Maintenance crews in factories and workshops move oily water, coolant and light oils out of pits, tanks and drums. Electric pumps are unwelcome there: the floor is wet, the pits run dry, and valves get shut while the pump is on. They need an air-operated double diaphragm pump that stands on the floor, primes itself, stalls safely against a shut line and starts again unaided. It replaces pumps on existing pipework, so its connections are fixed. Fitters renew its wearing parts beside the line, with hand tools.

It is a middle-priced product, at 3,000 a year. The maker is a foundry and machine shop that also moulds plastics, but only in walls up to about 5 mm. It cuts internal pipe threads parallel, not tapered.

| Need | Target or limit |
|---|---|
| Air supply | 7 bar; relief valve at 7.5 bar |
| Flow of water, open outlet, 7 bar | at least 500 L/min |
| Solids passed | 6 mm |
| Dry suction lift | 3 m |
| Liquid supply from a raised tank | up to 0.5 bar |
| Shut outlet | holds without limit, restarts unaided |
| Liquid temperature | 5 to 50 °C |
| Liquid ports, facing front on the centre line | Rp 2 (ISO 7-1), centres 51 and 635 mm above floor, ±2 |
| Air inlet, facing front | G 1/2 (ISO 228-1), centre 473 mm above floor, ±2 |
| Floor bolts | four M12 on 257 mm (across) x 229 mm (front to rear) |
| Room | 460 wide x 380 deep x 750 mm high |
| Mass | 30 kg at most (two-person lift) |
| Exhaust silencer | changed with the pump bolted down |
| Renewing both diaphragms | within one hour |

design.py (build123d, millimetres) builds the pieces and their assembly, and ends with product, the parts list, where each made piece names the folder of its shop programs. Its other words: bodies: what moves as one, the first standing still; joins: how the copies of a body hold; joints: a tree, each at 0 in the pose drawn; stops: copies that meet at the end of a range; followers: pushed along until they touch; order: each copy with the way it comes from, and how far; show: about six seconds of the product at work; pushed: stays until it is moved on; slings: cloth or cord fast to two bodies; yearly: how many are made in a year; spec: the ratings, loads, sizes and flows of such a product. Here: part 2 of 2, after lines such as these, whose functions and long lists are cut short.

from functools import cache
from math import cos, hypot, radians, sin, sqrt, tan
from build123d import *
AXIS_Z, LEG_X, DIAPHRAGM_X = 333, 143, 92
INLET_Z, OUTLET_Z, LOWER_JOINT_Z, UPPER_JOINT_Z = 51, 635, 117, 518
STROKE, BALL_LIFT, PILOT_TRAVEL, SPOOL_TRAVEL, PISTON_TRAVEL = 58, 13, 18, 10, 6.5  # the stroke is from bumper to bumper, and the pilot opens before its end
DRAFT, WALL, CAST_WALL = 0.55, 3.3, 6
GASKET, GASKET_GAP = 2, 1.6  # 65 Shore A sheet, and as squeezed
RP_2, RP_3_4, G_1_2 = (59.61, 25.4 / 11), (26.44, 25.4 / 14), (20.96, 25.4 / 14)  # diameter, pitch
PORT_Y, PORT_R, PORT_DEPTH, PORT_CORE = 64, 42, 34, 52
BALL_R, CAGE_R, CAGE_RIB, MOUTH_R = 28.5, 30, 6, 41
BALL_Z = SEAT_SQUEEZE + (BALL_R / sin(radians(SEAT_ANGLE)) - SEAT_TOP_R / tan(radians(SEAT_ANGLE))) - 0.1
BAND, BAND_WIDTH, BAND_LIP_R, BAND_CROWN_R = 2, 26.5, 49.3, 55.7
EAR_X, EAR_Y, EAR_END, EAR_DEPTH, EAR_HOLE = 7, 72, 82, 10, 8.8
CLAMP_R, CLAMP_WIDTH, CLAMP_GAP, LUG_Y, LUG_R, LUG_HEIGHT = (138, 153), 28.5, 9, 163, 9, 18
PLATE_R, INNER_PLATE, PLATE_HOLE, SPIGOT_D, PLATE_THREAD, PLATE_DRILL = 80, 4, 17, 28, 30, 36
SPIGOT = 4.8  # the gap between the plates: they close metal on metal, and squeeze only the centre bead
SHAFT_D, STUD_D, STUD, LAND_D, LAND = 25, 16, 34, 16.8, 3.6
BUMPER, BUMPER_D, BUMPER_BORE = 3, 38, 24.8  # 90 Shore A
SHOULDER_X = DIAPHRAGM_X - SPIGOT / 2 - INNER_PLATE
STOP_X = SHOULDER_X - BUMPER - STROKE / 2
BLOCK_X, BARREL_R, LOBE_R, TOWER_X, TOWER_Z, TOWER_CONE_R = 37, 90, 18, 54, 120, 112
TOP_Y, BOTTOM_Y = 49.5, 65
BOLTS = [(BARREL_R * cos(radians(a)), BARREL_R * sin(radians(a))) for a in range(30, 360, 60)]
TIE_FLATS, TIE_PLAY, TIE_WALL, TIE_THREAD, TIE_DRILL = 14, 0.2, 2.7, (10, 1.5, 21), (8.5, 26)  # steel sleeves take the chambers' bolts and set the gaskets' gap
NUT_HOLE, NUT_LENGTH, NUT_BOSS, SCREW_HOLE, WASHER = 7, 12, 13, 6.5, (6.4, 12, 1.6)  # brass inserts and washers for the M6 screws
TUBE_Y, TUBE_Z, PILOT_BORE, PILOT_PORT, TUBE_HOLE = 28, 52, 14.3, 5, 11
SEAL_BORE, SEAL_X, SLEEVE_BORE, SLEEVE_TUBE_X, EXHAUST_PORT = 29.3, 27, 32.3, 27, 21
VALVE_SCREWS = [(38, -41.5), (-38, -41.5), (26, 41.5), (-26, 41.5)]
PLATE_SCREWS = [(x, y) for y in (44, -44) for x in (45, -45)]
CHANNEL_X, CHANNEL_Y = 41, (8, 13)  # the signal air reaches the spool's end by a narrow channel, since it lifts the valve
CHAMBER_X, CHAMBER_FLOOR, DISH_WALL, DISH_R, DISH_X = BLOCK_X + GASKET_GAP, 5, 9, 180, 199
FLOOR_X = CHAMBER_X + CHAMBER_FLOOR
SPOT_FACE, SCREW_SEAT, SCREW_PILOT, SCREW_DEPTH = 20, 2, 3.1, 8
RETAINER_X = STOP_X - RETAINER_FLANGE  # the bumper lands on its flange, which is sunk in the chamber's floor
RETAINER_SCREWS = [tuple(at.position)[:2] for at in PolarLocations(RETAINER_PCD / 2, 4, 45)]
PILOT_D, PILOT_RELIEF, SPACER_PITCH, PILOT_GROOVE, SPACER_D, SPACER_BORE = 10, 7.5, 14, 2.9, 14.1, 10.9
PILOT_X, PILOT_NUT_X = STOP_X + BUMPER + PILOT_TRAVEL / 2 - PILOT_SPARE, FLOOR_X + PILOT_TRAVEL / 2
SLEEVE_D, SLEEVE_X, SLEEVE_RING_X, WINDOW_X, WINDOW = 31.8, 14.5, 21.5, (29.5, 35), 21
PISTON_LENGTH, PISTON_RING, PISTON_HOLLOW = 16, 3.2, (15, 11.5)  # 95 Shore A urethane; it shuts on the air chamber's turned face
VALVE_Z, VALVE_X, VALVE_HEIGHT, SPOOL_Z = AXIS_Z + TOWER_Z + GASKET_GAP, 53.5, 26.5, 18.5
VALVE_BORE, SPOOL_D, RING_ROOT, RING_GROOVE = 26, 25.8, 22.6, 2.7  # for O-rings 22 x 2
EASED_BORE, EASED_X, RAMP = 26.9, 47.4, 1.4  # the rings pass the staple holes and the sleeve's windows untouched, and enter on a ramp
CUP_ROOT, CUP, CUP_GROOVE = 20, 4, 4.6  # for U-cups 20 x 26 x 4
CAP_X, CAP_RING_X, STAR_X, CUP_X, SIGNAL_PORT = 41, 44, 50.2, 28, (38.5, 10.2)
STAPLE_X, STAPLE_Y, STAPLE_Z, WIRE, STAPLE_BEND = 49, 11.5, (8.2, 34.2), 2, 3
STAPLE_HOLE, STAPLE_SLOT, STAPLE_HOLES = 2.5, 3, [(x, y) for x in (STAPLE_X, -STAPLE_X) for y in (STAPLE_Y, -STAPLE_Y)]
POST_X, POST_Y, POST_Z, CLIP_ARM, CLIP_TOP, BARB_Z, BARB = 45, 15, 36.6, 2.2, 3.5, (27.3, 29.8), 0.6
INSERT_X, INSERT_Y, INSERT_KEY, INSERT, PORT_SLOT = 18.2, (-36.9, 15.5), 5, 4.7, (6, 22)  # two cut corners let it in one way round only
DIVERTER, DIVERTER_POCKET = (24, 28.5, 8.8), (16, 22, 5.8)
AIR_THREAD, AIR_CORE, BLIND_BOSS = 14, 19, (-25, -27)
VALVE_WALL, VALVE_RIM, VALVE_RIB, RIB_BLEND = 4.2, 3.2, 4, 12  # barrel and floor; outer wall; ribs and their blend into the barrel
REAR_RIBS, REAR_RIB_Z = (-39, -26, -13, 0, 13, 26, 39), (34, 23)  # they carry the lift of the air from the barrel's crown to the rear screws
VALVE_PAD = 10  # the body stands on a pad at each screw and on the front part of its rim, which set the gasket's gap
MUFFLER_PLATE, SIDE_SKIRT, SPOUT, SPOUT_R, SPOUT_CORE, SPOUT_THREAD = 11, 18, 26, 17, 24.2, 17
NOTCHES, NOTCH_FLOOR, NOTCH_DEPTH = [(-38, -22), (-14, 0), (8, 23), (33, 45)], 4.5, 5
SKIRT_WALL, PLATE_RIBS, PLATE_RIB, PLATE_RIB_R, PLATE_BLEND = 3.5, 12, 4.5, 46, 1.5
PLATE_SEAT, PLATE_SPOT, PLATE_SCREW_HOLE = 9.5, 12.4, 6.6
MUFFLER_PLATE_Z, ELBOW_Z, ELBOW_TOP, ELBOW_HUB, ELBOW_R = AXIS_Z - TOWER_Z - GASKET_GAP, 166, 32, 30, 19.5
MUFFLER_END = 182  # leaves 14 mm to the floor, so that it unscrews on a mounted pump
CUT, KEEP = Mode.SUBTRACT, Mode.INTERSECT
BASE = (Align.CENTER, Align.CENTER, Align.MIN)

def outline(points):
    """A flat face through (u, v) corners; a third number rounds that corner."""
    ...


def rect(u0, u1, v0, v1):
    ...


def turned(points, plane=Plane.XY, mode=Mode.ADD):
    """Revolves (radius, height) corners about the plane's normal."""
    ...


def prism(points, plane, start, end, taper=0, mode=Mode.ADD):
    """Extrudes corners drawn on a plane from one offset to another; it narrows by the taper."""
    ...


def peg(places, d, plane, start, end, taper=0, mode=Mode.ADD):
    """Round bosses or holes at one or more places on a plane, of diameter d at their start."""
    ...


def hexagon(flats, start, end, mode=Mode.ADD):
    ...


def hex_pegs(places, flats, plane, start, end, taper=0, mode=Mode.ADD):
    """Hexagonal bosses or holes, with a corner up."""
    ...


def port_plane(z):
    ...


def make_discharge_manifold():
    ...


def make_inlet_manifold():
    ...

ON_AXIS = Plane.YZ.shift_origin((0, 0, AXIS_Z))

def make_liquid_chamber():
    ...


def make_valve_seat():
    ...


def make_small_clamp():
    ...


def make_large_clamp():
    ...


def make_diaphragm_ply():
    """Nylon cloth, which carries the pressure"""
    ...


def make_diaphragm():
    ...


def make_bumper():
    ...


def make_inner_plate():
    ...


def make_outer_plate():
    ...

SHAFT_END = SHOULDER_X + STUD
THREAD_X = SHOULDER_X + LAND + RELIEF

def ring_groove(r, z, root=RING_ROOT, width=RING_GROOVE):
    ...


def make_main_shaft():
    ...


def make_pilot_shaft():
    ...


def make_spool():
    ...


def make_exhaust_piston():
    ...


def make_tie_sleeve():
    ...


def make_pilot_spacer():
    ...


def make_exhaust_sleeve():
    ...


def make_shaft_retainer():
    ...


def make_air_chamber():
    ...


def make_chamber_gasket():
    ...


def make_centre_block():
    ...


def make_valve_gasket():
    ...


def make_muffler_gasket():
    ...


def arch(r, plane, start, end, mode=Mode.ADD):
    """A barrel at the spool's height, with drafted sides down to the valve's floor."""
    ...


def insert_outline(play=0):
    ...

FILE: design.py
@cache
def valve_under_cores():
    """All that is cored from below: insert recess, chest, supply notch, signal channels, and the hollows beside the barrels."""
    chest_x, chest_y = (DIVERTER[0] + SPOOL_TRAVEL) / 2 + 0.4, DIVERTER[1] / 2 + 0.35
    with BuildPart() as cores:
        for way in 1, -1:
            prism(rect(way * 21, way * CHANNEL_X, CHANNEL_Y[0], 13.7), Plane.XY, 0, SPOOL_Z, taper=1)
            for start, rear in (21, CHANNEL_Y[0] - WALL), (CHANNEL_X + WALL, CHANNEL_Y[1]):
                prism(rect(way * start, way * 46.3, -13.7, rear), Plane.XY, 0, SPOOL_Z, taper=1)
                prism(rect(way * start, way * (VALVE_X - VALVE_RIM), -13.7, rear), Plane.XY, 0, 5.6, taper=1)
        peg((0, SPOOL_Z), VALVE_BORE + 6, Plane.YZ, -VALVE_X, VALVE_X, mode=CUT)
        for front, rear in (-46.3, INSERT_Y[0] - 3.4), (INSERT_Y[0], -17.5):
            prism(rect(-12, 12, front, rear), Plane.XY, 0, SPOOL_Z, taper=1)
        peg((0, SPOOL_Z), AIR_CORE + 6.4, Plane.XZ, 17, TOP_Y, mode=CUT)
        peg((0, SPOOL_Z), G_1_2[0] + 7.4, Plane.XZ, TOP_Y - AIR_THREAD, TOP_Y, mode=CUT)
        prism(insert_outline(0.25), Plane.XY, 0, INSERT, taper=1)
        prism(rect(-chest_x, chest_x, -chest_y, chest_y), Plane.XY, 0, SPOOL_Z - 4, taper=DRAFT)
        prism(rect(-2.7, 2.7, 10, 24), Plane.XY, 0, SPOOL_Z - 1, taper=1)
        peg(BLIND_BOSS, 6.6, Plane.XY, 0, VALVE_HEIGHT - 2, taper=1)
    return cores.part


def air_inlet(mode=Mode.ADD):
    turned([(0, 0), (8.4, 0), (8.7, 28), (AIR_CORE / 2, 28.5), (AIR_CORE / 2, TOP_Y), (0, TOP_Y)], port_plane(SPOOL_Z), mode)


def spool_core(way, mode=Mode.ADD):
    """Half of the spool's bore as moulded, with its eased mouth."""
    r, eased = VALVE_BORE / 2, EASED_BORE / 2
    turned([(0, 0), (r - 0.45, 0), (r - 0.08, EASED_X - RAMP - 0.2), (eased, EASED_X), (eased + 0.1, VALVE_X), (0, VALVE_X)], Plane((0, 0, SPOOL_Z), (0, 1, 0), (way, 0, 0)), mode)


def valve_ribs():
    """A rib from each front screw is blended into the barrel; the rear ribs run up to its crown."""
    half, rear, top = VALVE_RIB / 2, TOP_Y - 2, VALVE_HEIGHT - WASHER[2]
    with BuildPart() as ribs:
        for x, y in *VALVE_SCREWS[:2], *((x, rear) for x in REAR_RIBS):
            prism(rect(x - half, x + half, y, 0), Plane.XY, 1, POST_Z, taper=DRAFT)
        prism([(-rear, 1), (rear, 1), (rear, REAR_RIB_Z[1]), (4, REAR_RIB_Z[0]), (-9, top + 7), (-20, top, RIB_BLEND), (-rear, top)], Plane.YZ, -VALVE_X, VALVE_X, mode=KEEP)
    return ribs.part


@cache
def valve_body_moulding():
    slot, barrel = STAPLE_SLOT / 2, VALVE_BORE / 2 + VALVE_WALL
    with BuildPart() as inside:
        arch(VALVE_BORE / 2 + WALL - 0.3, Plane.YZ, -VALVE_X + 2, VALVE_X - 2)
        arch(barrel, Plane.YZ, -POST_X, POST_X)
        arch(13.5, Plane.XZ, 0, 32)
        arch(14.4, Plane.XZ, 31, TOP_Y - 2)  # the inlet boss is slimmer behind its collar
        prism(rect(-21, 21, -18.2, INSERT_Y[1] + 3.4), Plane.XY, 1, SPOOL_Z - 1, taper=1.5)
        prism(insert_outline(3.4), Plane.XY, 1, INSERT + 3.2, taper=1.5)
        prism(rect(-5.9, 5.9, 10, 27.2), Plane.XY, 1, SPOOL_Z + 2, taper=1.5)
        peg((BLIND_BOSS[0], 0), 7, Plane.XY, SPOOL_Z + 10, SPOOL_Z + barrel + 0.3, taper=1)
        hex_pegs([BLIND_BOSS], 12.6, Plane.XY, 1, VALVE_HEIGHT + 1, taper=1)
        peg(VALVE_SCREWS, 13, Plane.XY, 1, VALVE_HEIGHT - WASHER[2], taper=DRAFT)
        add(valve_ribs())
    with BuildPart() as body:
        prism(rect(-VALVE_X, VALVE_X, -TOP_Y - 1, TOP_Y), Plane.XY, 0, VALVE_HEIGHT, taper=1.5)
        split(bisect_by=Plane.XZ.offset(TOP_Y), keep=Keep.BOTTOM)  # the front is square to the inlet, whose fitting seals on it
        tray = rect(VALVE_RIM - VALVE_X, VALVE_X - VALVE_RIM, VALVE_RIM - TOP_Y, TOP_Y - VALVE_RIM)
        prism(rect(-VALVE_X, VALVE_X, -TOP_Y, CHANNEL_Y[1] - 0.4), Plane.XY, 0, -GASKET_GAP)
        prism(tray, Plane.XY, 0, -GASKET_GAP, mode=CUT)
        peg(VALVE_SCREWS, VALVE_PAD, Plane.XY, 0, -GASKET_GAP)
        prism(tray, Plane.XY, VALVE_HEIGHT, VALVE_WALL, taper=1, mode=CUT)
        add(inside.part)
        arch(17, Plane.XZ, TOP_Y - 3.6, TOP_Y)
        for way in 1, -1:
            prism([(-25, 0), (25, 0), (23, VALVE_HEIGHT), (-23, VALVE_HEIGHT)], Plane.YZ, way * (VALVE_X - 2), way * VALVE_X)
            prism([(-POST_Y - 0.3, 20), (POST_Y + 0.3, 20), (POST_Y, POST_Z, 2), (-POST_Y, POST_Z, 2)], Plane.YZ, way * POST_X, way * VALVE_X)
            for side in 1, -1:
                prism(rect(side * (POST_Y - BARB), side * (POST_Y + 1), VALVE_HEIGHT + 0.5, BARB_Z[1] + 0.1), Plane.YZ, way * POST_X, way * VALVE_X, mode=CUT)
            for start, end, depth in (-STAPLE_Y, STAPLE_Y, WIRE / 2 + 0.1), (STAPLE_Y - 2, STAPLE_Y, STAPLE_BEND), (-STAPLE_Y, 2 - STAPLE_Y, STAPLE_BEND):
                prism(rect(way * STAPLE_X - slot, way * STAPLE_X + slot, start - slot, end + slot), Plane.XY, POST_Z, STAPLE_Z[1] - depth, taper=1, mode=CUT)
            spool_core(way, CUT)
            peg((way * SIGNAL_PORT[0], SIGNAL_PORT[1]), 3.5, Plane.XY, 0, SPOOL_Z, mode=CUT)
        add(valve_under_cores(), mode=CUT)
        air_inlet(CUT)
        peg(VALVE_SCREWS, SCREW_HOLE, Plane.XY, -GASKET_GAP, VALVE_HEIGHT, taper=-DRAFT, mode=CUT)
        peg(VALVE_SCREWS, WASHER[1] + 0.3, Plane.XY, VALVE_HEIGHT - WASHER[2], VALVE_HEIGHT, taper=-1, mode=CUT)  # the washers lie flush
    return body.part


def make_valve_body():
    with BuildPart() as body:
        add(valve_body_moulding())
        peg((0, SPOOL_Z), VALVE_BORE, Plane.YZ, -VALVE_X, VALVE_X, mode=CUT)
        peg(STAPLE_HOLES, STAPLE_HOLE, Plane.XY, POST_Z, STAPLE_Z[0] - 0.5, mode=CUT)
        peg((0, SPOOL_Z), G_1_2[0], Plane.XZ, TOP_Y, TOP_Y - AIR_THREAD, mode=CUT)  # G 1/2
    return body.part


def make_end_cap():
    r, root = SPOOL_D / 2, STAPLE_Y - WIRE / 2 - 0.1
    with BuildPart() as cap:
        turned([(r, STAR_X), *ring_groove(r, CAP_RING_X), (r, CAP_X + 0.5), (r - 0.5, CAP_X), (8, CAP_X), (7.8, STAR_X)])
        for way in 1, -1:  # the staple's legs lie in two slots
            prism(rect(way * root, way * (r + 1), -r, r), Plane.XY, STAPLE_X - WIRE / 2, STAR_X, mode=CUT)
        with BuildSketch(Plane.XY.offset(STAR_X)) as star:
            Circle(r)
            with PolarLocations(r + 6, 5, 126):
                Circle(8.8, mode=CUT)
            fillet(star.vertices().filter_by(lambda v: abs(v.Y) > 0.01), 1.5)
        extrude(amount=VALVE_X - STAR_X)
    return cap.part


def make_staple():
    with BuildPart() as staple:
        with BuildLine(Plane.YZ) as path:
            FilletPolyline((-STAPLE_Y, STAPLE_Z[0]), (-STAPLE_Y, STAPLE_Z[1]), (STAPLE_Y, STAPLE_Z[1]), (STAPLE_Y, STAPLE_Z[0]), radius=STAPLE_BEND)
        with BuildSketch(Plane((0, -STAPLE_Y, STAPLE_Z[0]))):
            Circle(WIRE / 2)
        sweep(path=path.line)
    return staple.part


def make_staple_clip():
    inner, outer, tongue = POST_Y + 0.2, POST_Y + 0.2 + CLIP_ARM, STAPLE_SLOT / 2 - 0.2
    half = [(outer, POST_Z + CLIP_TOP, 4), (outer, BARB_Z[0]), (inner + 0.3, BARB_Z[0]), (POST_Y - BARB + 0.1, BARB_Z[1] - 0.5), (POST_Y - BARB + 0.1, BARB_Z[1]), (inner, BARB_Z[1]), (inner, POST_Z, 1.5)]
    with BuildPart() as clip:
        for end in POST_X, VALVE_X:
            prism(half + [(-p[0], *p[1:]) for p in reversed(half)], Plane.YZ, STAPLE_X, end, taper=DRAFT)
        # A tongue in the post's slot holds the staple down and keeps the clip from sliding off
        prism(rect(-STAPLE_Y, STAPLE_Y, STAPLE_Z[1] + WIRE / 2 + 0.1, POST_Z + 1), Plane.YZ, STAPLE_X - tongue, STAPLE_X + tongue)
    return clip.part


def make_diverter():
    with BuildPart() as diverter:
        with BuildSketch():
            RectangleRounded(*DIVERTER[:2], 2)
        extrude(amount=DIVERTER[2], taper=DRAFT)
        with BuildSketch():
            RectangleRounded(*DIVERTER_POCKET[:2], 2.5)
        extrude(amount=DIVERTER_POCKET[2], taper=1, mode=CUT)
    return diverter.part

def make_valve_insert():
    with BuildPart() as insert:
        with BuildSketch():
            add(outline([(*p, 1.5) for p in insert_outline()]))
            with GridLocations(SPOOL_TRAVEL, 0, 3, 1):
                RectangleRounded(*PORT_SLOT, 2.5, mode=CUT)
        extrude(amount=INSERT)
    return insert.part


def notch(start, end, y):
    """A rounded pocket in the muffler plate's edge."""
    with BuildPart(mode=Mode.PRIVATE) as pocket:
        prism(rect(start, end, -y - 5, NOTCH_DEPTH - y), Plane.XY, NOTCH_FLOOR, SIDE_SKIRT, taper=-2)
        fillet(pocket.edges() - pocket.edges().group_by(Axis.Z)[-1], 2.5)
    return pocket.part

@cache
def muffler_plate_casting():
    """Built upside down: z runs from the gasket face to the spout."""
    x, y = VALVE_X, BOTTOM_Y - 0.5
    with BuildPart() as spout:
        with BuildSketch(Plane.XY.offset(MUFFLER_PLATE)) as star:
            Circle(SPOUT_R + 0.5)
            with PolarLocations(PLATE_RIB_R / 2, PLATE_RIBS):
                SlotOverall(PLATE_RIB_R, PLATE_RIB)
            fillet(star.vertices().filter_by(lambda v: hypot(v.X, v.Y) < SPOUT_R + 1), PLATE_BLEND + 0.3)
        extrude(amount=SPOUT - MUFFLER_PLATE, taper=2)
        turned([(0, 0), (0, SPOUT), (SPOUT_R + 2, SPOUT), (PLATE_RIB_R + 1, MUFFLER_PLATE + 4), (PLATE_RIB_R + 1, 0)], mode=KEEP)
    with BuildPart() as plate:
        prism([(*p, 3) for p in rect(-x, x, -y, y)], Plane.XY, 0, SIDE_SKIRT, taper=1)
        prism(rect(SKIRT_WALL - x, x - SKIRT_WALL, SKIRT_WALL - y, y - SKIRT_WALL), Plane.XY, SIDE_SKIRT, MUFFLER_PLATE, taper=2, mode=CUT)
        prism([(-46, SIDE_SKIRT), (-45.7, MUFFLER_PLATE), (44.7, MUFFLER_PLATE), (45, SIDE_SKIRT)], Plane.XZ, -y, y, mode=CUT)
        add([turn * notch(*ends, y) for ends in NOTCHES for turn in TURNS], mode=CUT)
        add(spout.part)
        fillet(plate.edges().filter_by(lambda e: abs(e.center().Z - MUFFLER_PLATE) < 0.01 and hypot(e.center().X, e.center().Y) < PLATE_RIB_R + 1), PLATE_BLEND)
        peg((0, 0), SPOUT_CORE - 3, Plane.XY, SPOUT, MUFFLER_PLATE, taper=2, mode=CUT)
    return plate.part


def make_muffler_plate():
    with BuildPart() as plate:
        add(muffler_plate_casting())
        peg(PLATE_SCREWS, PLATE_SCREW_HOLE, Plane.XY, 0, MUFFLER_PLATE, mode=CUT)
        peg(PLATE_SCREWS, PLATE_SPOT, Plane.XY, PLATE_SEAT, SIDE_SKIRT, mode=CUT)
        peg((0, 0), SPOUT_CORE, Plane.XY, SPOUT, 0, mode=CUT)
        peg((0, 0), RP_3_4[0], Plane.XY, SPOUT, SPOUT - SPOUT_THREAD, mode=CUT)  # Rp 3/4
    return plate.part


# Bought parts
OUTLET = Plane((0, 0, 0), (1, 0, 0), (0, 1, -1))  # the elbow's outlet, from the point where its axes cross


def make_elbow():
    r = RP_3_4[0] / 2
    with BuildPart() as elbow:
        with BuildLine() as path:
            FilletPolyline((0, 0, ELBOW_TOP), (0, 0, 0), OUTLET.z_dir * 10, radius=r + 1)
        with BuildSketch(Plane.XY.offset(ELBOW_TOP)):
            Circle(r)
        sweep(path=path.line)
        turned([(0, 0.5), (ELBOW_R - 3, 0.5, 1.5), (ELBOW_R - 3, 3), (ELBOW_R, 3, 2.5), (ELBOW_R, ELBOW_HUB, 1), (0, ELBOW_HUB)], OUTLET)
        with BuildSketch(Plane.XY.offset(ELBOW_TOP)):
            Circle(9.5)
        sweep(path=path.line, mode=CUT)
        turned([(0, 8), (10.5, 8), (10.5, 14), (r, 14), (r, ELBOW_HUB), (0, ELBOW_HUB)], OUTLET, CUT)
    return elbow.part


def make_muffler():
    r, end = RP_3_4[0] / 2, MUFFLER_END
    with BuildPart() as muffler:
        for way in 1, -1:
            prism([(-8, 55), (-7, 37, 6.5), (7, 37, 6.5), (8, 55)], Plane.XZ, way * 22, way * 38)
        turned([(0, 36), (37.5, 36, 12), (37.5, 55), (0, 55)], mode=KEEP)
        turned([(0, 17), (r, 17), (r, 40), (21, 40, 4), (36, 48, 10), (37, 54), (43.5, 54, 1), (43.5, 65), (37, 65), (37, end - 21), (43.5, end - 21),
                (43.5, end - 10, 1), (37, end - 10), (36, end - 2, 6), (0, end)])
        hexagon(32, ELBOW_HUB, ELBOW_HUB + 11)  # its G 3/4 stud draws this shoulder tight on the elbow's mouth
        turned([(0, 17), (9.5, 17), (9.5, 58), (31, 58), (31, end - 14), (0, end - 14)], mode=CUT)
    return muffler.part


def o_ring(bore, cord):
    return Torus((bore + cord) / 2, cord / 2)


def u_cup():
    """As fitted: its heel lies on z = 0, and its lips open toward +z."""
    r, w = CUP_ROOT / 2, (VALVE_BORE - CUP_ROOT) / 2
    half = [(0.43, 0), (0.48, 0.06), (0.45, 0.4), (0.5, 0.82), (0.38, 1), (0.2, 1)]
    with BuildPart() as cup:
        turned([(r + w * (0.5 + u), CUP * v) for u, v in (*half, (0, 0.55), *((-u, v) for u, v in reversed(half)))])
    return cup.part


def hex_head(flats, height):
    hexagon(flats, 0, height)
    r, edge = flats / 2, flats / 14
    turned([(0, 0), (r, 0), (r + 1.3 * edge, edge), (r + 1.3 * edge, height - edge), (r, height), (0, height)], mode=KEEP)


def shank(d, length):
    turned([(0, 0), (d / 2, 0), (d / 2, 0.6 - length), (d / 2 - 0.6, -length), (0, -length)])


def hex_bolt(length):
    with BuildPart() as bolt:
        hex_head(16, 6.4)
        shank(10, length)
    return bolt.part


def nut(d, flats, height, nylon=0):
    with BuildPart() as part:
        hex_head(flats, height)
        if nylon:
            turned([(0, height), (0.47 * flats, height), (0.4 * flats, height + nylon), (0, height + nylon)])
        peg((0, 0), d, Plane.XY, 0, height + nylon, mode=CUT)
    return part.part


def cap_screw(d, head, key, length):
    with BuildPart() as screw:
        turned([(0, 0), (head / 2, 0), (head / 2, 0.9 * d), (head / 2 - 0.09 * d, d), (0, d)])
        hexagon(key, 0.45 * d, d, CUT)
        shank(d, length)
    return screw.part


def tapping_screw():
    with BuildPart() as screw:
        turned([(0, -9.5), (0.35, -9.5), (1.75, -6.7), (1.75, 0), (3.3, 0), (3.3, 1.7), (2.25, 2.9), (0, 2.9)])
        for size in (3.6, 0.8), (0.8, 3.6):
            with Locations((0, 0, 1.4)):
                Box(*size, 2, align=BASE, mode=CUT)
    return screw.part


def carriage_bolt():
    with BuildPart() as bolt:
        turned([(0, 0), (9.1, 0), (9.1, 1), (7, 3.6, 5), (0, 4.2)])
        prism(rect(-4, 4, -4, 4), Plane.XY, 0, -3)
        shank(8, 30)
    return bolt.part


def washer(bore, outside, thickness):
    with BuildPart() as part:
        turned(rect(bore / 2, outside / 2, 0, thickness))
    return part.part


TURNS = [Rot(0, 0, 0), Rot(0, 0, 180)]  # the right side, and the left
SIDES = [turn * ON_AXIS.location for turn in TURNS]  # z runs outward along the shaft
JOINTS = [turn * Pos(LEG_X, 0, z) for z in (LOWER_JOINT_Z, UPPER_JOINT_Z) for turn in TURNS]
VALVE = Pos(0, 0, VALVE_Z)
VALVE_ENDS = [VALVE * turn * Pos(0, 0, SPOOL_Z) * Plane.YZ.location for turn in TURNS]
PILOT_AXIS = Pos(0, TUBE_Y, AXIS_Z + TUBE_Z) * Plane.YZ.location
PILOT = PILOT_AXIS * Pos(0, 0, -PILOT_TRAVEL / 2)
SPOOL = VALVE_ENDS[0] * Pos(0, 0, -SPOOL_TRAVEL / 2)
EXHAUSTS = [side * Pos(0, TUBE_Z) for side in SIDES]
PISTONS = [at * Pos(0, 0, CHAMBER_X - PISTON_LENGTH) for at in EXHAUSTS]
UNDERSIDE = Pos(0, 0, MUFFLER_PLATE_Z) * Rot(180, 0, 0)
ENDS = [Rot(0, 0, 0), Rot(180, 0, 0)]
OVERLAP = (GASKET - GASKET_GAP) / 2

if __name__ == "__main__":
    liquid_chamber, air_chamber, chamber_gasket, diaphragm = make_liquid_chamber(), make_air_chamber(), make_chamber_gasket(), make_diaphragm()
    inner_plate, outer_plate, retainer, sleeve, piston = make_inner_plate(), make_outer_plate(), make_shaft_retainer(), make_exhaust_sleeve(), make_exhaust_piston()
    seat, small_clamp, large_clamp, spacer = make_valve_seat(), make_small_clamp(), make_large_clamp(), make_pilot_spacer()
    cap, staple, clip = make_end_cap(), make_staple(), make_staple_clip()
    ball, ring_22, ring_10, ring_25, ring_29, ring_31 = Sphere(BALL_R), o_ring(22, 2), o_ring(10, 2.5), o_ring(25, 2.5), o_ring(29, 1.5), o_ring(31, 2)
    bolt_75, bolt_25, nut_10, nut_8, stop_nut = hex_bolt(75), cap_screw(10, 16, 8, 25), nut(10, 16, 8.4), nut(8, 13, 6.8), nut(8, 13, 6.8, 2.4)
    screw_40, screw_25, tapping, carriage, washer_10 = cap_screw(6, 10, 5, 40), cap_screw(6, 10, 5, 25), tapping_screw(), carriage_bolt(), washer(10.5, 20, 2)
    ply, bumper, tie, cup = make_diaphragm_ply(), make_bumper(), make_tie_sleeve(), u_cup()
    washer_6, brass_nut = washer(*WASHER), washer(6, NUT_HOLE, -NUT_LENGTH)
    screwed = [(VALVE, VALVE_SCREWS, -GASKET_GAP, VALVE_HEIGHT - WASHER[2]), (UNDERSIDE, PLATE_SCREWS, 0, PLATE_SEAT)]
    lugs = [turn * Pos(DIAPHRAGM_X, y, AXIS_Z) for turn in TURNS for y in (-LUG_Y, LUG_Y)]
    ears = [joint * Pos(0, y) * Rot(0, 90, 0) for joint in JOINTS for y in (-EAR_Y, EAR_Y)]
    assembly = Compound(children=[
        Location() * make_inlet_manifold(),  # Inlet manifold-1
        Location() * make_discharge_manifold(),  # Discharge manifold-1
        *[turn * liquid_chamber for turn in TURNS],  # Liquid chamber
        *[joint * seat for joint in JOINTS],  # Valve seat
        *[joint * Pos(0, 0, BALL_Z) * ball for joint in JOINTS],  # Valve ball
        *[joint * turn * small_clamp for joint in JOINTS for turn in TURNS],  # Small clamp
        *[ear * Pos(0, 0, EAR_X + BAND) * carriage for ear in ears],  # Small clamp bolt
        *[ear * ENDS[1] * Pos(0, 0, EAR_X + BAND) * nut_8 for ear in ears],  # Small clamp nut
        *[turn * Pos(DIAPHRAGM_X, 0, AXIS_Z) * end * large_clamp for turn in TURNS for end in ENDS],  # Large clamp
        *[lug * Pos(0, 0, CLAMP_GAP + LUG_HEIGHT) * bolt_75 for lug in lugs],  # Large clamp bolt
        *[lug * ENDS[1] * Pos(0, 0, CLAMP_GAP + LUG_HEIGHT) * nut_10 for lug in lugs],  # Large clamp nut
        Pos(0, 0, AXIS_Z) * make_centre_block(),  # Centre block-1
        *[SIDES[0] * Pos(*at) * Rot(0, 0, 30) * tie for at in BOLTS],  # Tie sleeve
        *[face * Pos(*at, mouth) * brass_nut for face, places, mouth, _ in screwed for at in places],  # Threaded insert
        *[face * Pos(*at, seat_z) * washer_6 for face, places, _, seat_z in screwed for at in places],  # Screw washer
        *[side * Pos(0, 0, BLOCK_X - OVERLAP) * chamber_gasket for side in SIDES],  # Chamber gasket
        *[side * air_chamber for side in SIDES],  # Air chamber
        *[side * Pos(*at, FLOOR_X) * washer_10 for side in SIDES for at in BOLTS],  # Chamber washer
        *[side * Pos(*at, FLOOR_X + 2) * bolt_25 for side in SIDES for at in BOLTS],  # Chamber bolt
        *[side * Pos(0, 0, SEAL_X + 1.7) * ring_25 for side in SIDES],  # Shaft ring
        *[side * Pos(0, 0, BLOCK_X + GASKET_GAP / 2) * ring_31 for side in SIDES],  # Hub ring
        *[side * retainer for side in SIDES],  # Shaft retainer
        *[side * Pos(*at, RETAINER_X + SCREW_SEAT) * tapping for side in SIDES for at in RETAINER_SCREWS],  # Retainer screw
        SIDES[0] * make_main_shaft(),  # Main shaft-1
        *[side * Pos(0, 0, SHOULDER_X - BUMPER) * bumper for side in SIDES],  # Bumper
        *[side * Pos(0, 0, DIAPHRAGM_X - SPIGOT / 2) * inner_plate for side in SIDES],  # Inner plate
        *[side * Pos(0, 0, DIAPHRAGM_X) * diaphragm for side in SIDES],  # Diaphragm
        *[side * Pos(0, 0, DIAPHRAGM_X) * ply for side in SIDES],  # Diaphragm ply
        *[side * Pos(0, 0, DIAPHRAGM_X + SPIGOT / 2) * outer_plate for side in SIDES],  # Outer plate
        *[PILOT_AXIS * Pos(0, 0, (k - 2.5) * SPACER_PITCH) * ring_10 for k in range(6)],  # Pilot ring
        *[PILOT_AXIS * Pos(0, 0, (k - 2) * SPACER_PITCH) * Rot(0, 0, 90) * spacer for k in range(5)],  # Pilot spacer
        PILOT * make_pilot_shaft(),  # Pilot shaft-1
        *[PILOT * end * Pos(0, 0, PILOT_NUT_X) * stop_nut for end in ENDS],  # Stop nut
        *[at * sleeve for at in EXHAUSTS],  # Exhaust sleeve
        *[at * Pos(0, 0, SLEEVE_RING_X) * ring_29 for at in EXHAUSTS],  # Sleeve ring
        *[at * piston for at in PISTONS],  # Exhaust piston
        *[at * Pos(0, 0, PISTON_RING) * ring_22 for at in PISTONS],  # Piston ring
        VALVE * Pos(0, 0, OVERLAP - GASKET) * make_valve_gasket(),  # Valve gasket-1
        VALVE * make_valve_body(),  # Valve body-1
        VALVE * make_valve_insert(),  # Valve insert-1
        VALVE * Pos(-SPOOL_TRAVEL / 2, 0, INSERT) * make_diverter(),  # Diverter-1
        SPOOL * make_spool(),  # Spool-1
        *[SPOOL * end * Pos(0, 0, -CUP_X - CUP_GROOVE / 2) * cup for end in ENDS],  # Spool ring
        *[end * cap for end in VALVE_ENDS],  # End cap
        *[end * Pos(0, 0, CAP_RING_X) * ring_22 for end in VALVE_ENDS],  # Cap ring
        *[VALVE * turn * Pos(STAPLE_X, 0) * staple for turn in TURNS],  # Staple
        *[VALVE * turn * clip for turn in TURNS],  # Staple clip
        *[VALVE * Pos(*at, VALVE_HEIGHT) * screw_40 for at in VALVE_SCREWS],  # Valve screw
        UNDERSIDE * Pos(0, 0, OVERLAP - GASKET) * make_muffler_gasket(),  # Muffler gasket-1
        UNDERSIDE * make_muffler_plate(),  # Muffler plate-1
        *[UNDERSIDE * Pos(*at, PLATE_SEAT + WASHER[2]) * screw_25 for at in PLATE_SCREWS],  # Plate screw
        Pos(0, 0, ELBOW_Z) * make_elbow(),  # Elbow-1
        Pos(0, 0, ELBOW_Z) * OUTLET.location * make_muffler(),  # Muffler-1
    ])


def made(folder, material, finish, *threads):
    return {"folder": folder, "material": material, "finish": finish, **({"threads": list(threads)} if threads else {})}


def thread(male, size, start, end):
    return {"male": male, "d": size[0], "pitch": size[1], "from": list(start), "to": list(end)}


def copies(name, *numbers):
    """The names of some copies, or with one number, of that many."""
    return [f"{name}-{n}" for n in (numbers if len(numbers) > 1 else range(1, numbers[0] + 1))]


def put(names, way, travel=60, **more):
    return {"put": [names] if isinstance(names, str) else names, "from": list(way), "travel": travel, **more}


def slide(name, axis, at, travel, **more):
    return {"name": name, "type": "slide", "on": "frame", "moves": name, "at": list(at), "axis": list(axis), "range": list(travel), **more}


def stops(name, travel, first, last):
    return [{"joint": name, "at": at, "between": pair} for at, pair in zip(travel, (first, last))]


def ringed(name, first, *rings, way):
    """O-rings are stretched over the piece into their grooves; "opened" is the nearest word"""
    return [{"group": name, "steps": [{"put": [first]}, *({"put": [ring], "in_place": "opened"} for ring in rings)]}, put("@" + name, way, 110)]


UP, DOWN, RIGHT, LEFT = (0, 0, 1), (0, 0, -1), (1, 0, 0), (-1, 0, 0)
OUTWARD = {1: RIGHT, 2: LEFT}
HALF, BAR = STROKE / 2, 8.6
BALLS = {1: "right inlet ball", 2: "left inlet ball", 3: "right outlet ball", 4: "left outlet ball"}
CAGES = {1: "Liquid chamber-1", 2: "Liquid chamber-2", 3: "Discharge manifold-1", 4: "Discharge manifold-1"}
PISTON_NAMES = {1: "right exhaust", 2: "left exhaust"}
CASTING, FILLED_PP, ACETAL, NITRILE = ("aluminium A356", "light grey paint"), ("PP-GF30", "grey plastic"), ("acetal (POM)", "white plastic"), ("rubber NBR", "black rubber")
STAINLESS, SHAFTING = ("stainless steel 304", "stainless steel"), ("stainless steel 303", "stainless steel")


def air_side(n):
    way = OUTWARD[n]
    six, four = range(6 * n - 5, 6 * n + 1), range(4 * n - 3, 4 * n + 1)
    return [*ringed(f"sleeve {n}", f"Exhaust sleeve-{n}", f"Sleeve ring-{n}", way=way), *ringed(f"piston {n}", f"Exhaust piston-{n}", f"Piston ring-{n}", way=way),
            put(f"Shaft ring-{n}", way), put(f"Chamber gasket-{n}", way), {"group": f"chamber {n}", "steps": [{"put": [f"Air chamber-{n}"]}, put(f"Hub ring-{n}", OUTWARD[3 - n], 20)]},
            put(f"@chamber {n}", way), put(f"Shaft retainer-{n}", way, 80),
            put(copies("Chamber washer", *six), way, 80), put(copies("Chamber bolt", *six), way, 90), put(copies("Retainer screw", *four), way)]


def wet_side(n):
    way = OUTWARD[n]
    quarter = {"at": [0, 0, AXIS_Z], "axis": list(RIGHT), "angle": 90}
    return [put(f"Bumper-{n}", way), put(f"Inner plate-{n}", way), {"group": f"diaphragm {n}", "steps": [{"put": [f"Diaphragm ply-{n}"]}, {"put": [f"Diaphragm-{n}"], "in_place": "poured"}]},
        put(f"@diaphragm {n}", way), put(f"Outer plate-{n}", way), put(f"Liquid chamber-{n}", way, 80), put(f"Large clamp-{2 * n - 1}", (0, -1, 0), 180, turn=quarter), put(f"Large clamp-{2 * n}", (0, 1, 0), 180, turn=quarter),
        put(copies("Large clamp bolt", 2 * n - 1, 2 * n), UP, 90), put(copies("Large clamp nut", 2 * n - 1, 2 * n), DOWN, 40)]


def small_clamp_on(n):
    out, inward = (RIGHT, LEFT) if n % 2 else (LEFT, RIGHT)
    pair = 2 * n - 1, 2 * n
    return [put(f"Small clamp-{pair[0]}", out, 70), {"put": [f"Small clamp-{pair[1]}"], "path": [[50 * inward[0], 0, 0], [0, -260, 0]]}, put(copies("Small clamp bolt", *pair), out, 80),
            *({"put": [f"Small clamp nut-{k}"], "path": [[15 * inward[0], 0, 0], [0, 120 * way * out[0], 0]]} for k, way in zip(pair, (-1, 1)))]


def pumping(way, seconds):
    """One stroke, to the right (1) or left (-1): the balls and exhaust pistons shift, the shaft runs and pushes the pilot, and that throws the spool."""
    lifted = (2, 3) if way > 0 else (1, 4)
    valves = {name: BALL_LIFT * (n in lifted) for n, name in BALLS.items()} | {"right exhaust": PISTON_TRAVEL * (way < 0), "left exhaust": PISTON_TRAVEL * (way > 0)}
    return [{"move": valves, "seconds": 0.2}, {"move": {"shaft": way * (HALF - PILOT_TRAVEL)}, "seconds": seconds, "steady": True},
            {"move": {"shaft": way * HALF}, "seconds": 2.3, "steady": True}, {"move": {"spool": SPOOL_TRAVEL * (way > 0)}, "seconds": 0.2}]


product = {
    "name": "Air-operated double diaphragm pump",
    "yearly": 3000,
    "pieces": {
        "Inlet manifold": made("inlet_manifold", *CASTING),
        "Discharge manifold": made("discharge_manifold", *CASTING),
        "Liquid chamber": made("liquid_chamber", *CASTING),
        "Valve seat": made("valve_seat", *NITRILE),
        "Small clamp": made("small_clamp", "steel C45", "zinc steel"),
        "Large clamp": made("large_clamp", "alloy steel 42CrMo4", "zinc steel"),
        "Centre block": made("centre_block", *FILLED_PP),
        "Tie sleeve": made("tie_sleeve", "free-cutting steel 11SMnPb30", "zinc steel",
                           *(thread(False, TIE_THREAD, (0, 0, way * CHAMBER_X), (0, 0, way * (CHAMBER_X - TIE_THREAD[2]))) for way in (1, -1))),
        "Chamber gasket": made("chamber_gasket", *NITRILE),
        "Air chamber": made("air_chamber", *CASTING),
        "Shaft retainer": made("shaft_retainer", *ACETAL),
        "Main shaft": made("main_shaft", *SHAFTING, *(thread(True, (STUD_D, 2), (0, 0, way * SHAFT_END), (0, 0, way * THREAD_X)) for way in (1, -1))),
        "Inner plate": made("inner_plate", "structural steel S355", "zinc steel"),
        "Bumper": made("bumper", *NITRILE),
        "Diaphragm": made("diaphragm", *NITRILE),
        "Diaphragm ply": made("diaphragm_ply", "fabric", "white fabric"),
        "Outer plate": made("outer_plate", "aluminium A356", "aluminium", thread(False, (STUD_D, 2), (0, 0, -SPIGOT), (0, 0, PLATE_THREAD))),
        "Pilot spacer": made("pilot_spacer", *ACETAL),

        "Pilot shaft": made("pilot_shaft", *SHAFTING),
        "Exhaust sleeve": made("exhaust_sleeve", *ACETAL),
        "Exhaust piston": made("exhaust_piston", "TPU", "black plastic"),
        "Valve gasket": made("valve_gasket", *NITRILE),
        "Valve body": made("valve_body", *FILLED_PP),
        "Valve insert": made("valve_insert", "stainless steel 420", "stainless steel"),
        "Diverter": made("diverter", *ACETAL),
        "Spool": made("spool", *ACETAL),
        "End cap": made("end_cap", *FILLED_PP),
        "Staple": made("staple", *STAINLESS),
        "Staple clip": made("staple_clip", "acetal (POM)", "grey plastic"),
        "Muffler gasket": made("muffler_gasket", *NITRILE),

        "Muffler plate": made("muffler_plate", "aluminium A356", "grey paint"),
        "Valve ball": {"bought": "solid ground nitrile ball 57 mm (2 1/4 in)", "material": "rubber NBR", "finish": "black rubber", "grams": 120},
        "Elbow": {"bought": "45 degree street elbow R 3/4 x G 3/4, polypropylene", "material": "PP", "finish": "grey plastic", "grams": 30, "threads": [
            thread(True, RP_3_4, (0, 0, ELBOW_TOP), (0, 0, ELBOW_TOP - 15)), thread(False, RP_3_4, OUTLET.z_dir * ELBOW_HUB, OUTLET.z_dir * 14)]},
        "Muffler": {"bought": "pneumatic exhaust silencer G 3/4, porous polyethylene element", "material": "PP", "finish": "light grey plastic", "grams": 220,
                    "threads": [thread(True, RP_3_4, (0, 0, 17), (0, 0, ELBOW_HUB))]},
        "Spool ring": {"bought": "pneumatic piston U-cup 20 x 26 x 4, low-friction nitrile", "material": "rubber NBR", "finish": "black rubber", "grams": 1},
        "Threaded insert": {"bought": "INSERT M6x12"},
        "Small clamp bolt": {"bought": "carriage bolt M8 x 30, ISO 8678, 8.8 zinc plated", "material": "bolt steel 23MnB4", "finish": "zinc steel", "grams": 16,
                             "threads": [thread(True, (8, 1.25), (0, 0, -30), (0, 0, -6))]},
        **{name: {"bought": size, "finish": "zinc steel"} for name, size in {"Small clamp nut": "ISO4032 M8", "Large clamp bolt": "ISO4017 M10x75", "Large clamp nut": "ISO4032 M10"}.items()},
        **{name: {"bought": size, "material": "stainless steel 304", "finish": "stainless steel"} for name, size in {
            "Chamber washer": "ISO7089 M10", "Chamber bolt": "ISO4762 M10x25", "Retainer screw": "TAPPING 3.5x9.5", "Screw washer": "ISO7089 M6",
            "Stop nut": "ISO7040 M8", "Valve screw": "ISO4762 M6x40", "Plate screw": "ISO4762 M6x25"}.items()},
        **{name: {"bought": f"ORING {size}", "material": "rubber NBR"} for name, size in {
            "Shaft ring": "25x2.5", "Hub ring": "31x2", "Pilot ring": "10x2.5", "Sleeve ring": "29x1.5", "Piston ring": "22x2", "Cap ring": "22x2"}.items()},
    },
    "bodies": {
        "frame": ["Inlet manifold-1"],
        "shaft": ["Main shaft-1", *copies("Bumper", 2), *copies("Inner plate", 2), *copies("Outer plate", 2)],
        "pilot": ["Pilot shaft-1", *copies("Stop nut", 2)],
        "spool": ["Spool-1", *copies("Spool ring", 2), "Diverter-1"],
        **{name: [f"Exhaust piston-{n}", f"Piston ring-{n}"] for n, name in PISTON_NAMES.items()},
        **{name: [f"Valve ball-{n}"] for n, name in BALLS.items()},
    },
    "joins": [*([f"Staple clip-{n}", "Valve body-1", "snap"] for n in (1, 2)), *([f"Diaphragm-{n}", f"Diaphragm ply-{n}", "overmould"] for n in (1, 2)),
              *([name, "Main shaft-1", "press"] for name in copies("Bumper", 2)), *([name, "Centre block-1", "press"] for name in copies("Threaded insert", 8))],
    "joints": [
        slide("shaft", RIGHT, (0, 0, AXIS_Z), (-HALF, HALF), holds_by="load"),
        slide("pilot", RIGHT, PILOT.position, (0, PILOT_TRAVEL), holds_by=["Pilot ring-3", "Pilot shaft-1"]),
        slide("spool", RIGHT, SPOOL.position, (0, SPOOL_TRAVEL), holds_by="load"),
        *(slide(name, OUTWARD[3 - n], PISTONS[n - 1].position, (0, PISTON_TRAVEL), holds_by="load") for n, name in PISTON_NAMES.items()),
        # The balls lie loose in their cages and roll as they lift
        *(slide(name, UP, JOINTS[n - 1].position + (0, 0, BALL_Z), (0, BALL_LIFT), holds_by="load") for n, name in BALLS.items()),
    ],
    "stops": [
        *stops("shaft", (-HALF, HALF), ["Bumper-1", "Shaft retainer-1"], ["Bumper-2", "Shaft retainer-2"]),
        *stops("pilot", (0, PILOT_TRAVEL), ["Stop nut-1", "Air chamber-1"], ["Stop nut-2", "Air chamber-2"]),
        *stops("spool", (0, SPOOL_TRAVEL), ["Spool-1", "End cap-2"], ["Spool-1", "End cap-1"]),
        *(stop for n, name in PISTON_NAMES.items() for stop in stops(name, (0, PISTON_TRAVEL), *([f"Exhaust piston-{n}", f"{other}-{n}"] for other in ("Air chamber", "Exhaust sleeve")))),
        *(stop for n, name in BALLS.items() for stop in stops(name, (0, BALL_LIFT), [f"Valve ball-{n}", f"Valve seat-{n}"], [f"Valve ball-{n}", CAGES[n]])),
    ],
    "followers": [{"joint": "pilot", "between": ["Pilot shaft-1", "Inner plate-1", "Inner plate-2"], "pushed": True}],
    "slings": [[name, "frame", "shaft"] for name in copies("Diaphragm", 2) + copies("Diaphragm ply", 2)],
    # Torques in Nm: chamber bolts 22, outer plates 39 with thread lock, large clamps 27, small clamps 5.6, valve screws 2.8, plate screws 3.4
    "order": [
        {"group": "valve", "steps": [
            {"put": ["Valve body-1"]}, *ringed("spool", "Spool-1", *copies("Spool ring", 2), way=RIGHT),
            *(step for n, way in OUTWARD.items() for step in (*ringed(f"cap {n}", f"End cap-{n}", f"Cap ring-{n}", way=way), put(f"Staple-{n}", UP, 40), put(f"Staple clip-{n}", UP, 25))),
            put("Diverter-1", DOWN, 25), put("Valve insert-1", DOWN, 25)]},  # grease holds these two until the valve is screwed down
        {"group": "body", "steps": [
            {"put": ["Centre block-1"]}, put(copies("Threaded insert", 4), UP, 20), put(copies("Threaded insert", 5, 6, 7, 8), DOWN, 20), put(copies("Tie sleeve", 6), RIGHT, 100), *air_side(2),
            *(put(f"Pilot {('ring', 'spacer')[k % 2]}-{k // 2 + 1}", RIGHT, 100) for k in range(11)), *air_side(1),  # the left chamber stops the pilot's stack
            put("Pilot shaft-1", RIGHT, 180), put("Stop nut-1", RIGHT), put("Stop nut-2", LEFT),
            put("Valve gasket-1", UP), put("@valve", UP), put(copies("Screw washer", 4), UP), put(copies("Valve screw", 4), UP),
            put("Muffler gasket-1", DOWN), put("Muffler plate-1", DOWN), put(copies("Screw washer", 5, 6, 7, 8), DOWN), put(copies("Plate screw", 4), DOWN), put("Elbow-1", DOWN), put("Muffler-1", OUTLET.z_dir),
            put("Main shaft-1", RIGHT, 230), *wet_side(1), *wet_side(2)]},
        {"put": ["Inlet manifold-1"]}, put(copies("Valve seat", 1, 2), UP), put(copies("Valve ball", 1, 2), UP), put("@body", UP, 120), *small_clamp_on(1), *small_clamp_on(2),
        put(copies("Valve seat", 3, 4), UP), put(copies("Valve ball", 3, 4), UP), put("Discharge manifold-1", UP), *small_clamp_on(3), *small_clamp_on(4),
    ],
    "spec": {
        "size": [413, 344, 673],
        "mates": [["Inlet manifold-1", "Rp2"], ["Discharge manifold-1", "Rp2"], ["Valve body-1", "G1/2"]],
        "loads": [{"in": copy, "bar": BAR} for copy in ("Liquid chamber-1", "Discharge manifold-1", "Air chamber-1", "Valve body-1")],
        "work": [{"drive": "shaft", "by": "fluid", "out": "shaft", "travel": STROKE}],
        "flows": [
            # The balls shut only against flow from the outlet, and the two of one side lift in turn, not together
            {"of": "water", "bar": BAR, "in": [0, 8 - PORT_Y, INLET_Z], "out": [0, 8 - PORT_Y, OUTLET_Z], "bore": 6,
             "open": {BALLS[1]: BALL_LIFT, BALLS[3]: BALL_LIFT}, "shut": {BALLS[1]: 0, BALLS[3]: 0}},
            {"of": "air", "bar": BAR, "in": [0, 5 - TOP_Y, VALVE_Z + SPOOL_Z], "out": [STOP_X + 10, 0, AXIS_Z - 60], "bore": 4, "open": {"spool": 0}, "shut": {"spool": SPOOL_TRAVEL}}],
    },
    "show": [*pumping(1, 0.4), *pumping(-1, 1.2)],
}
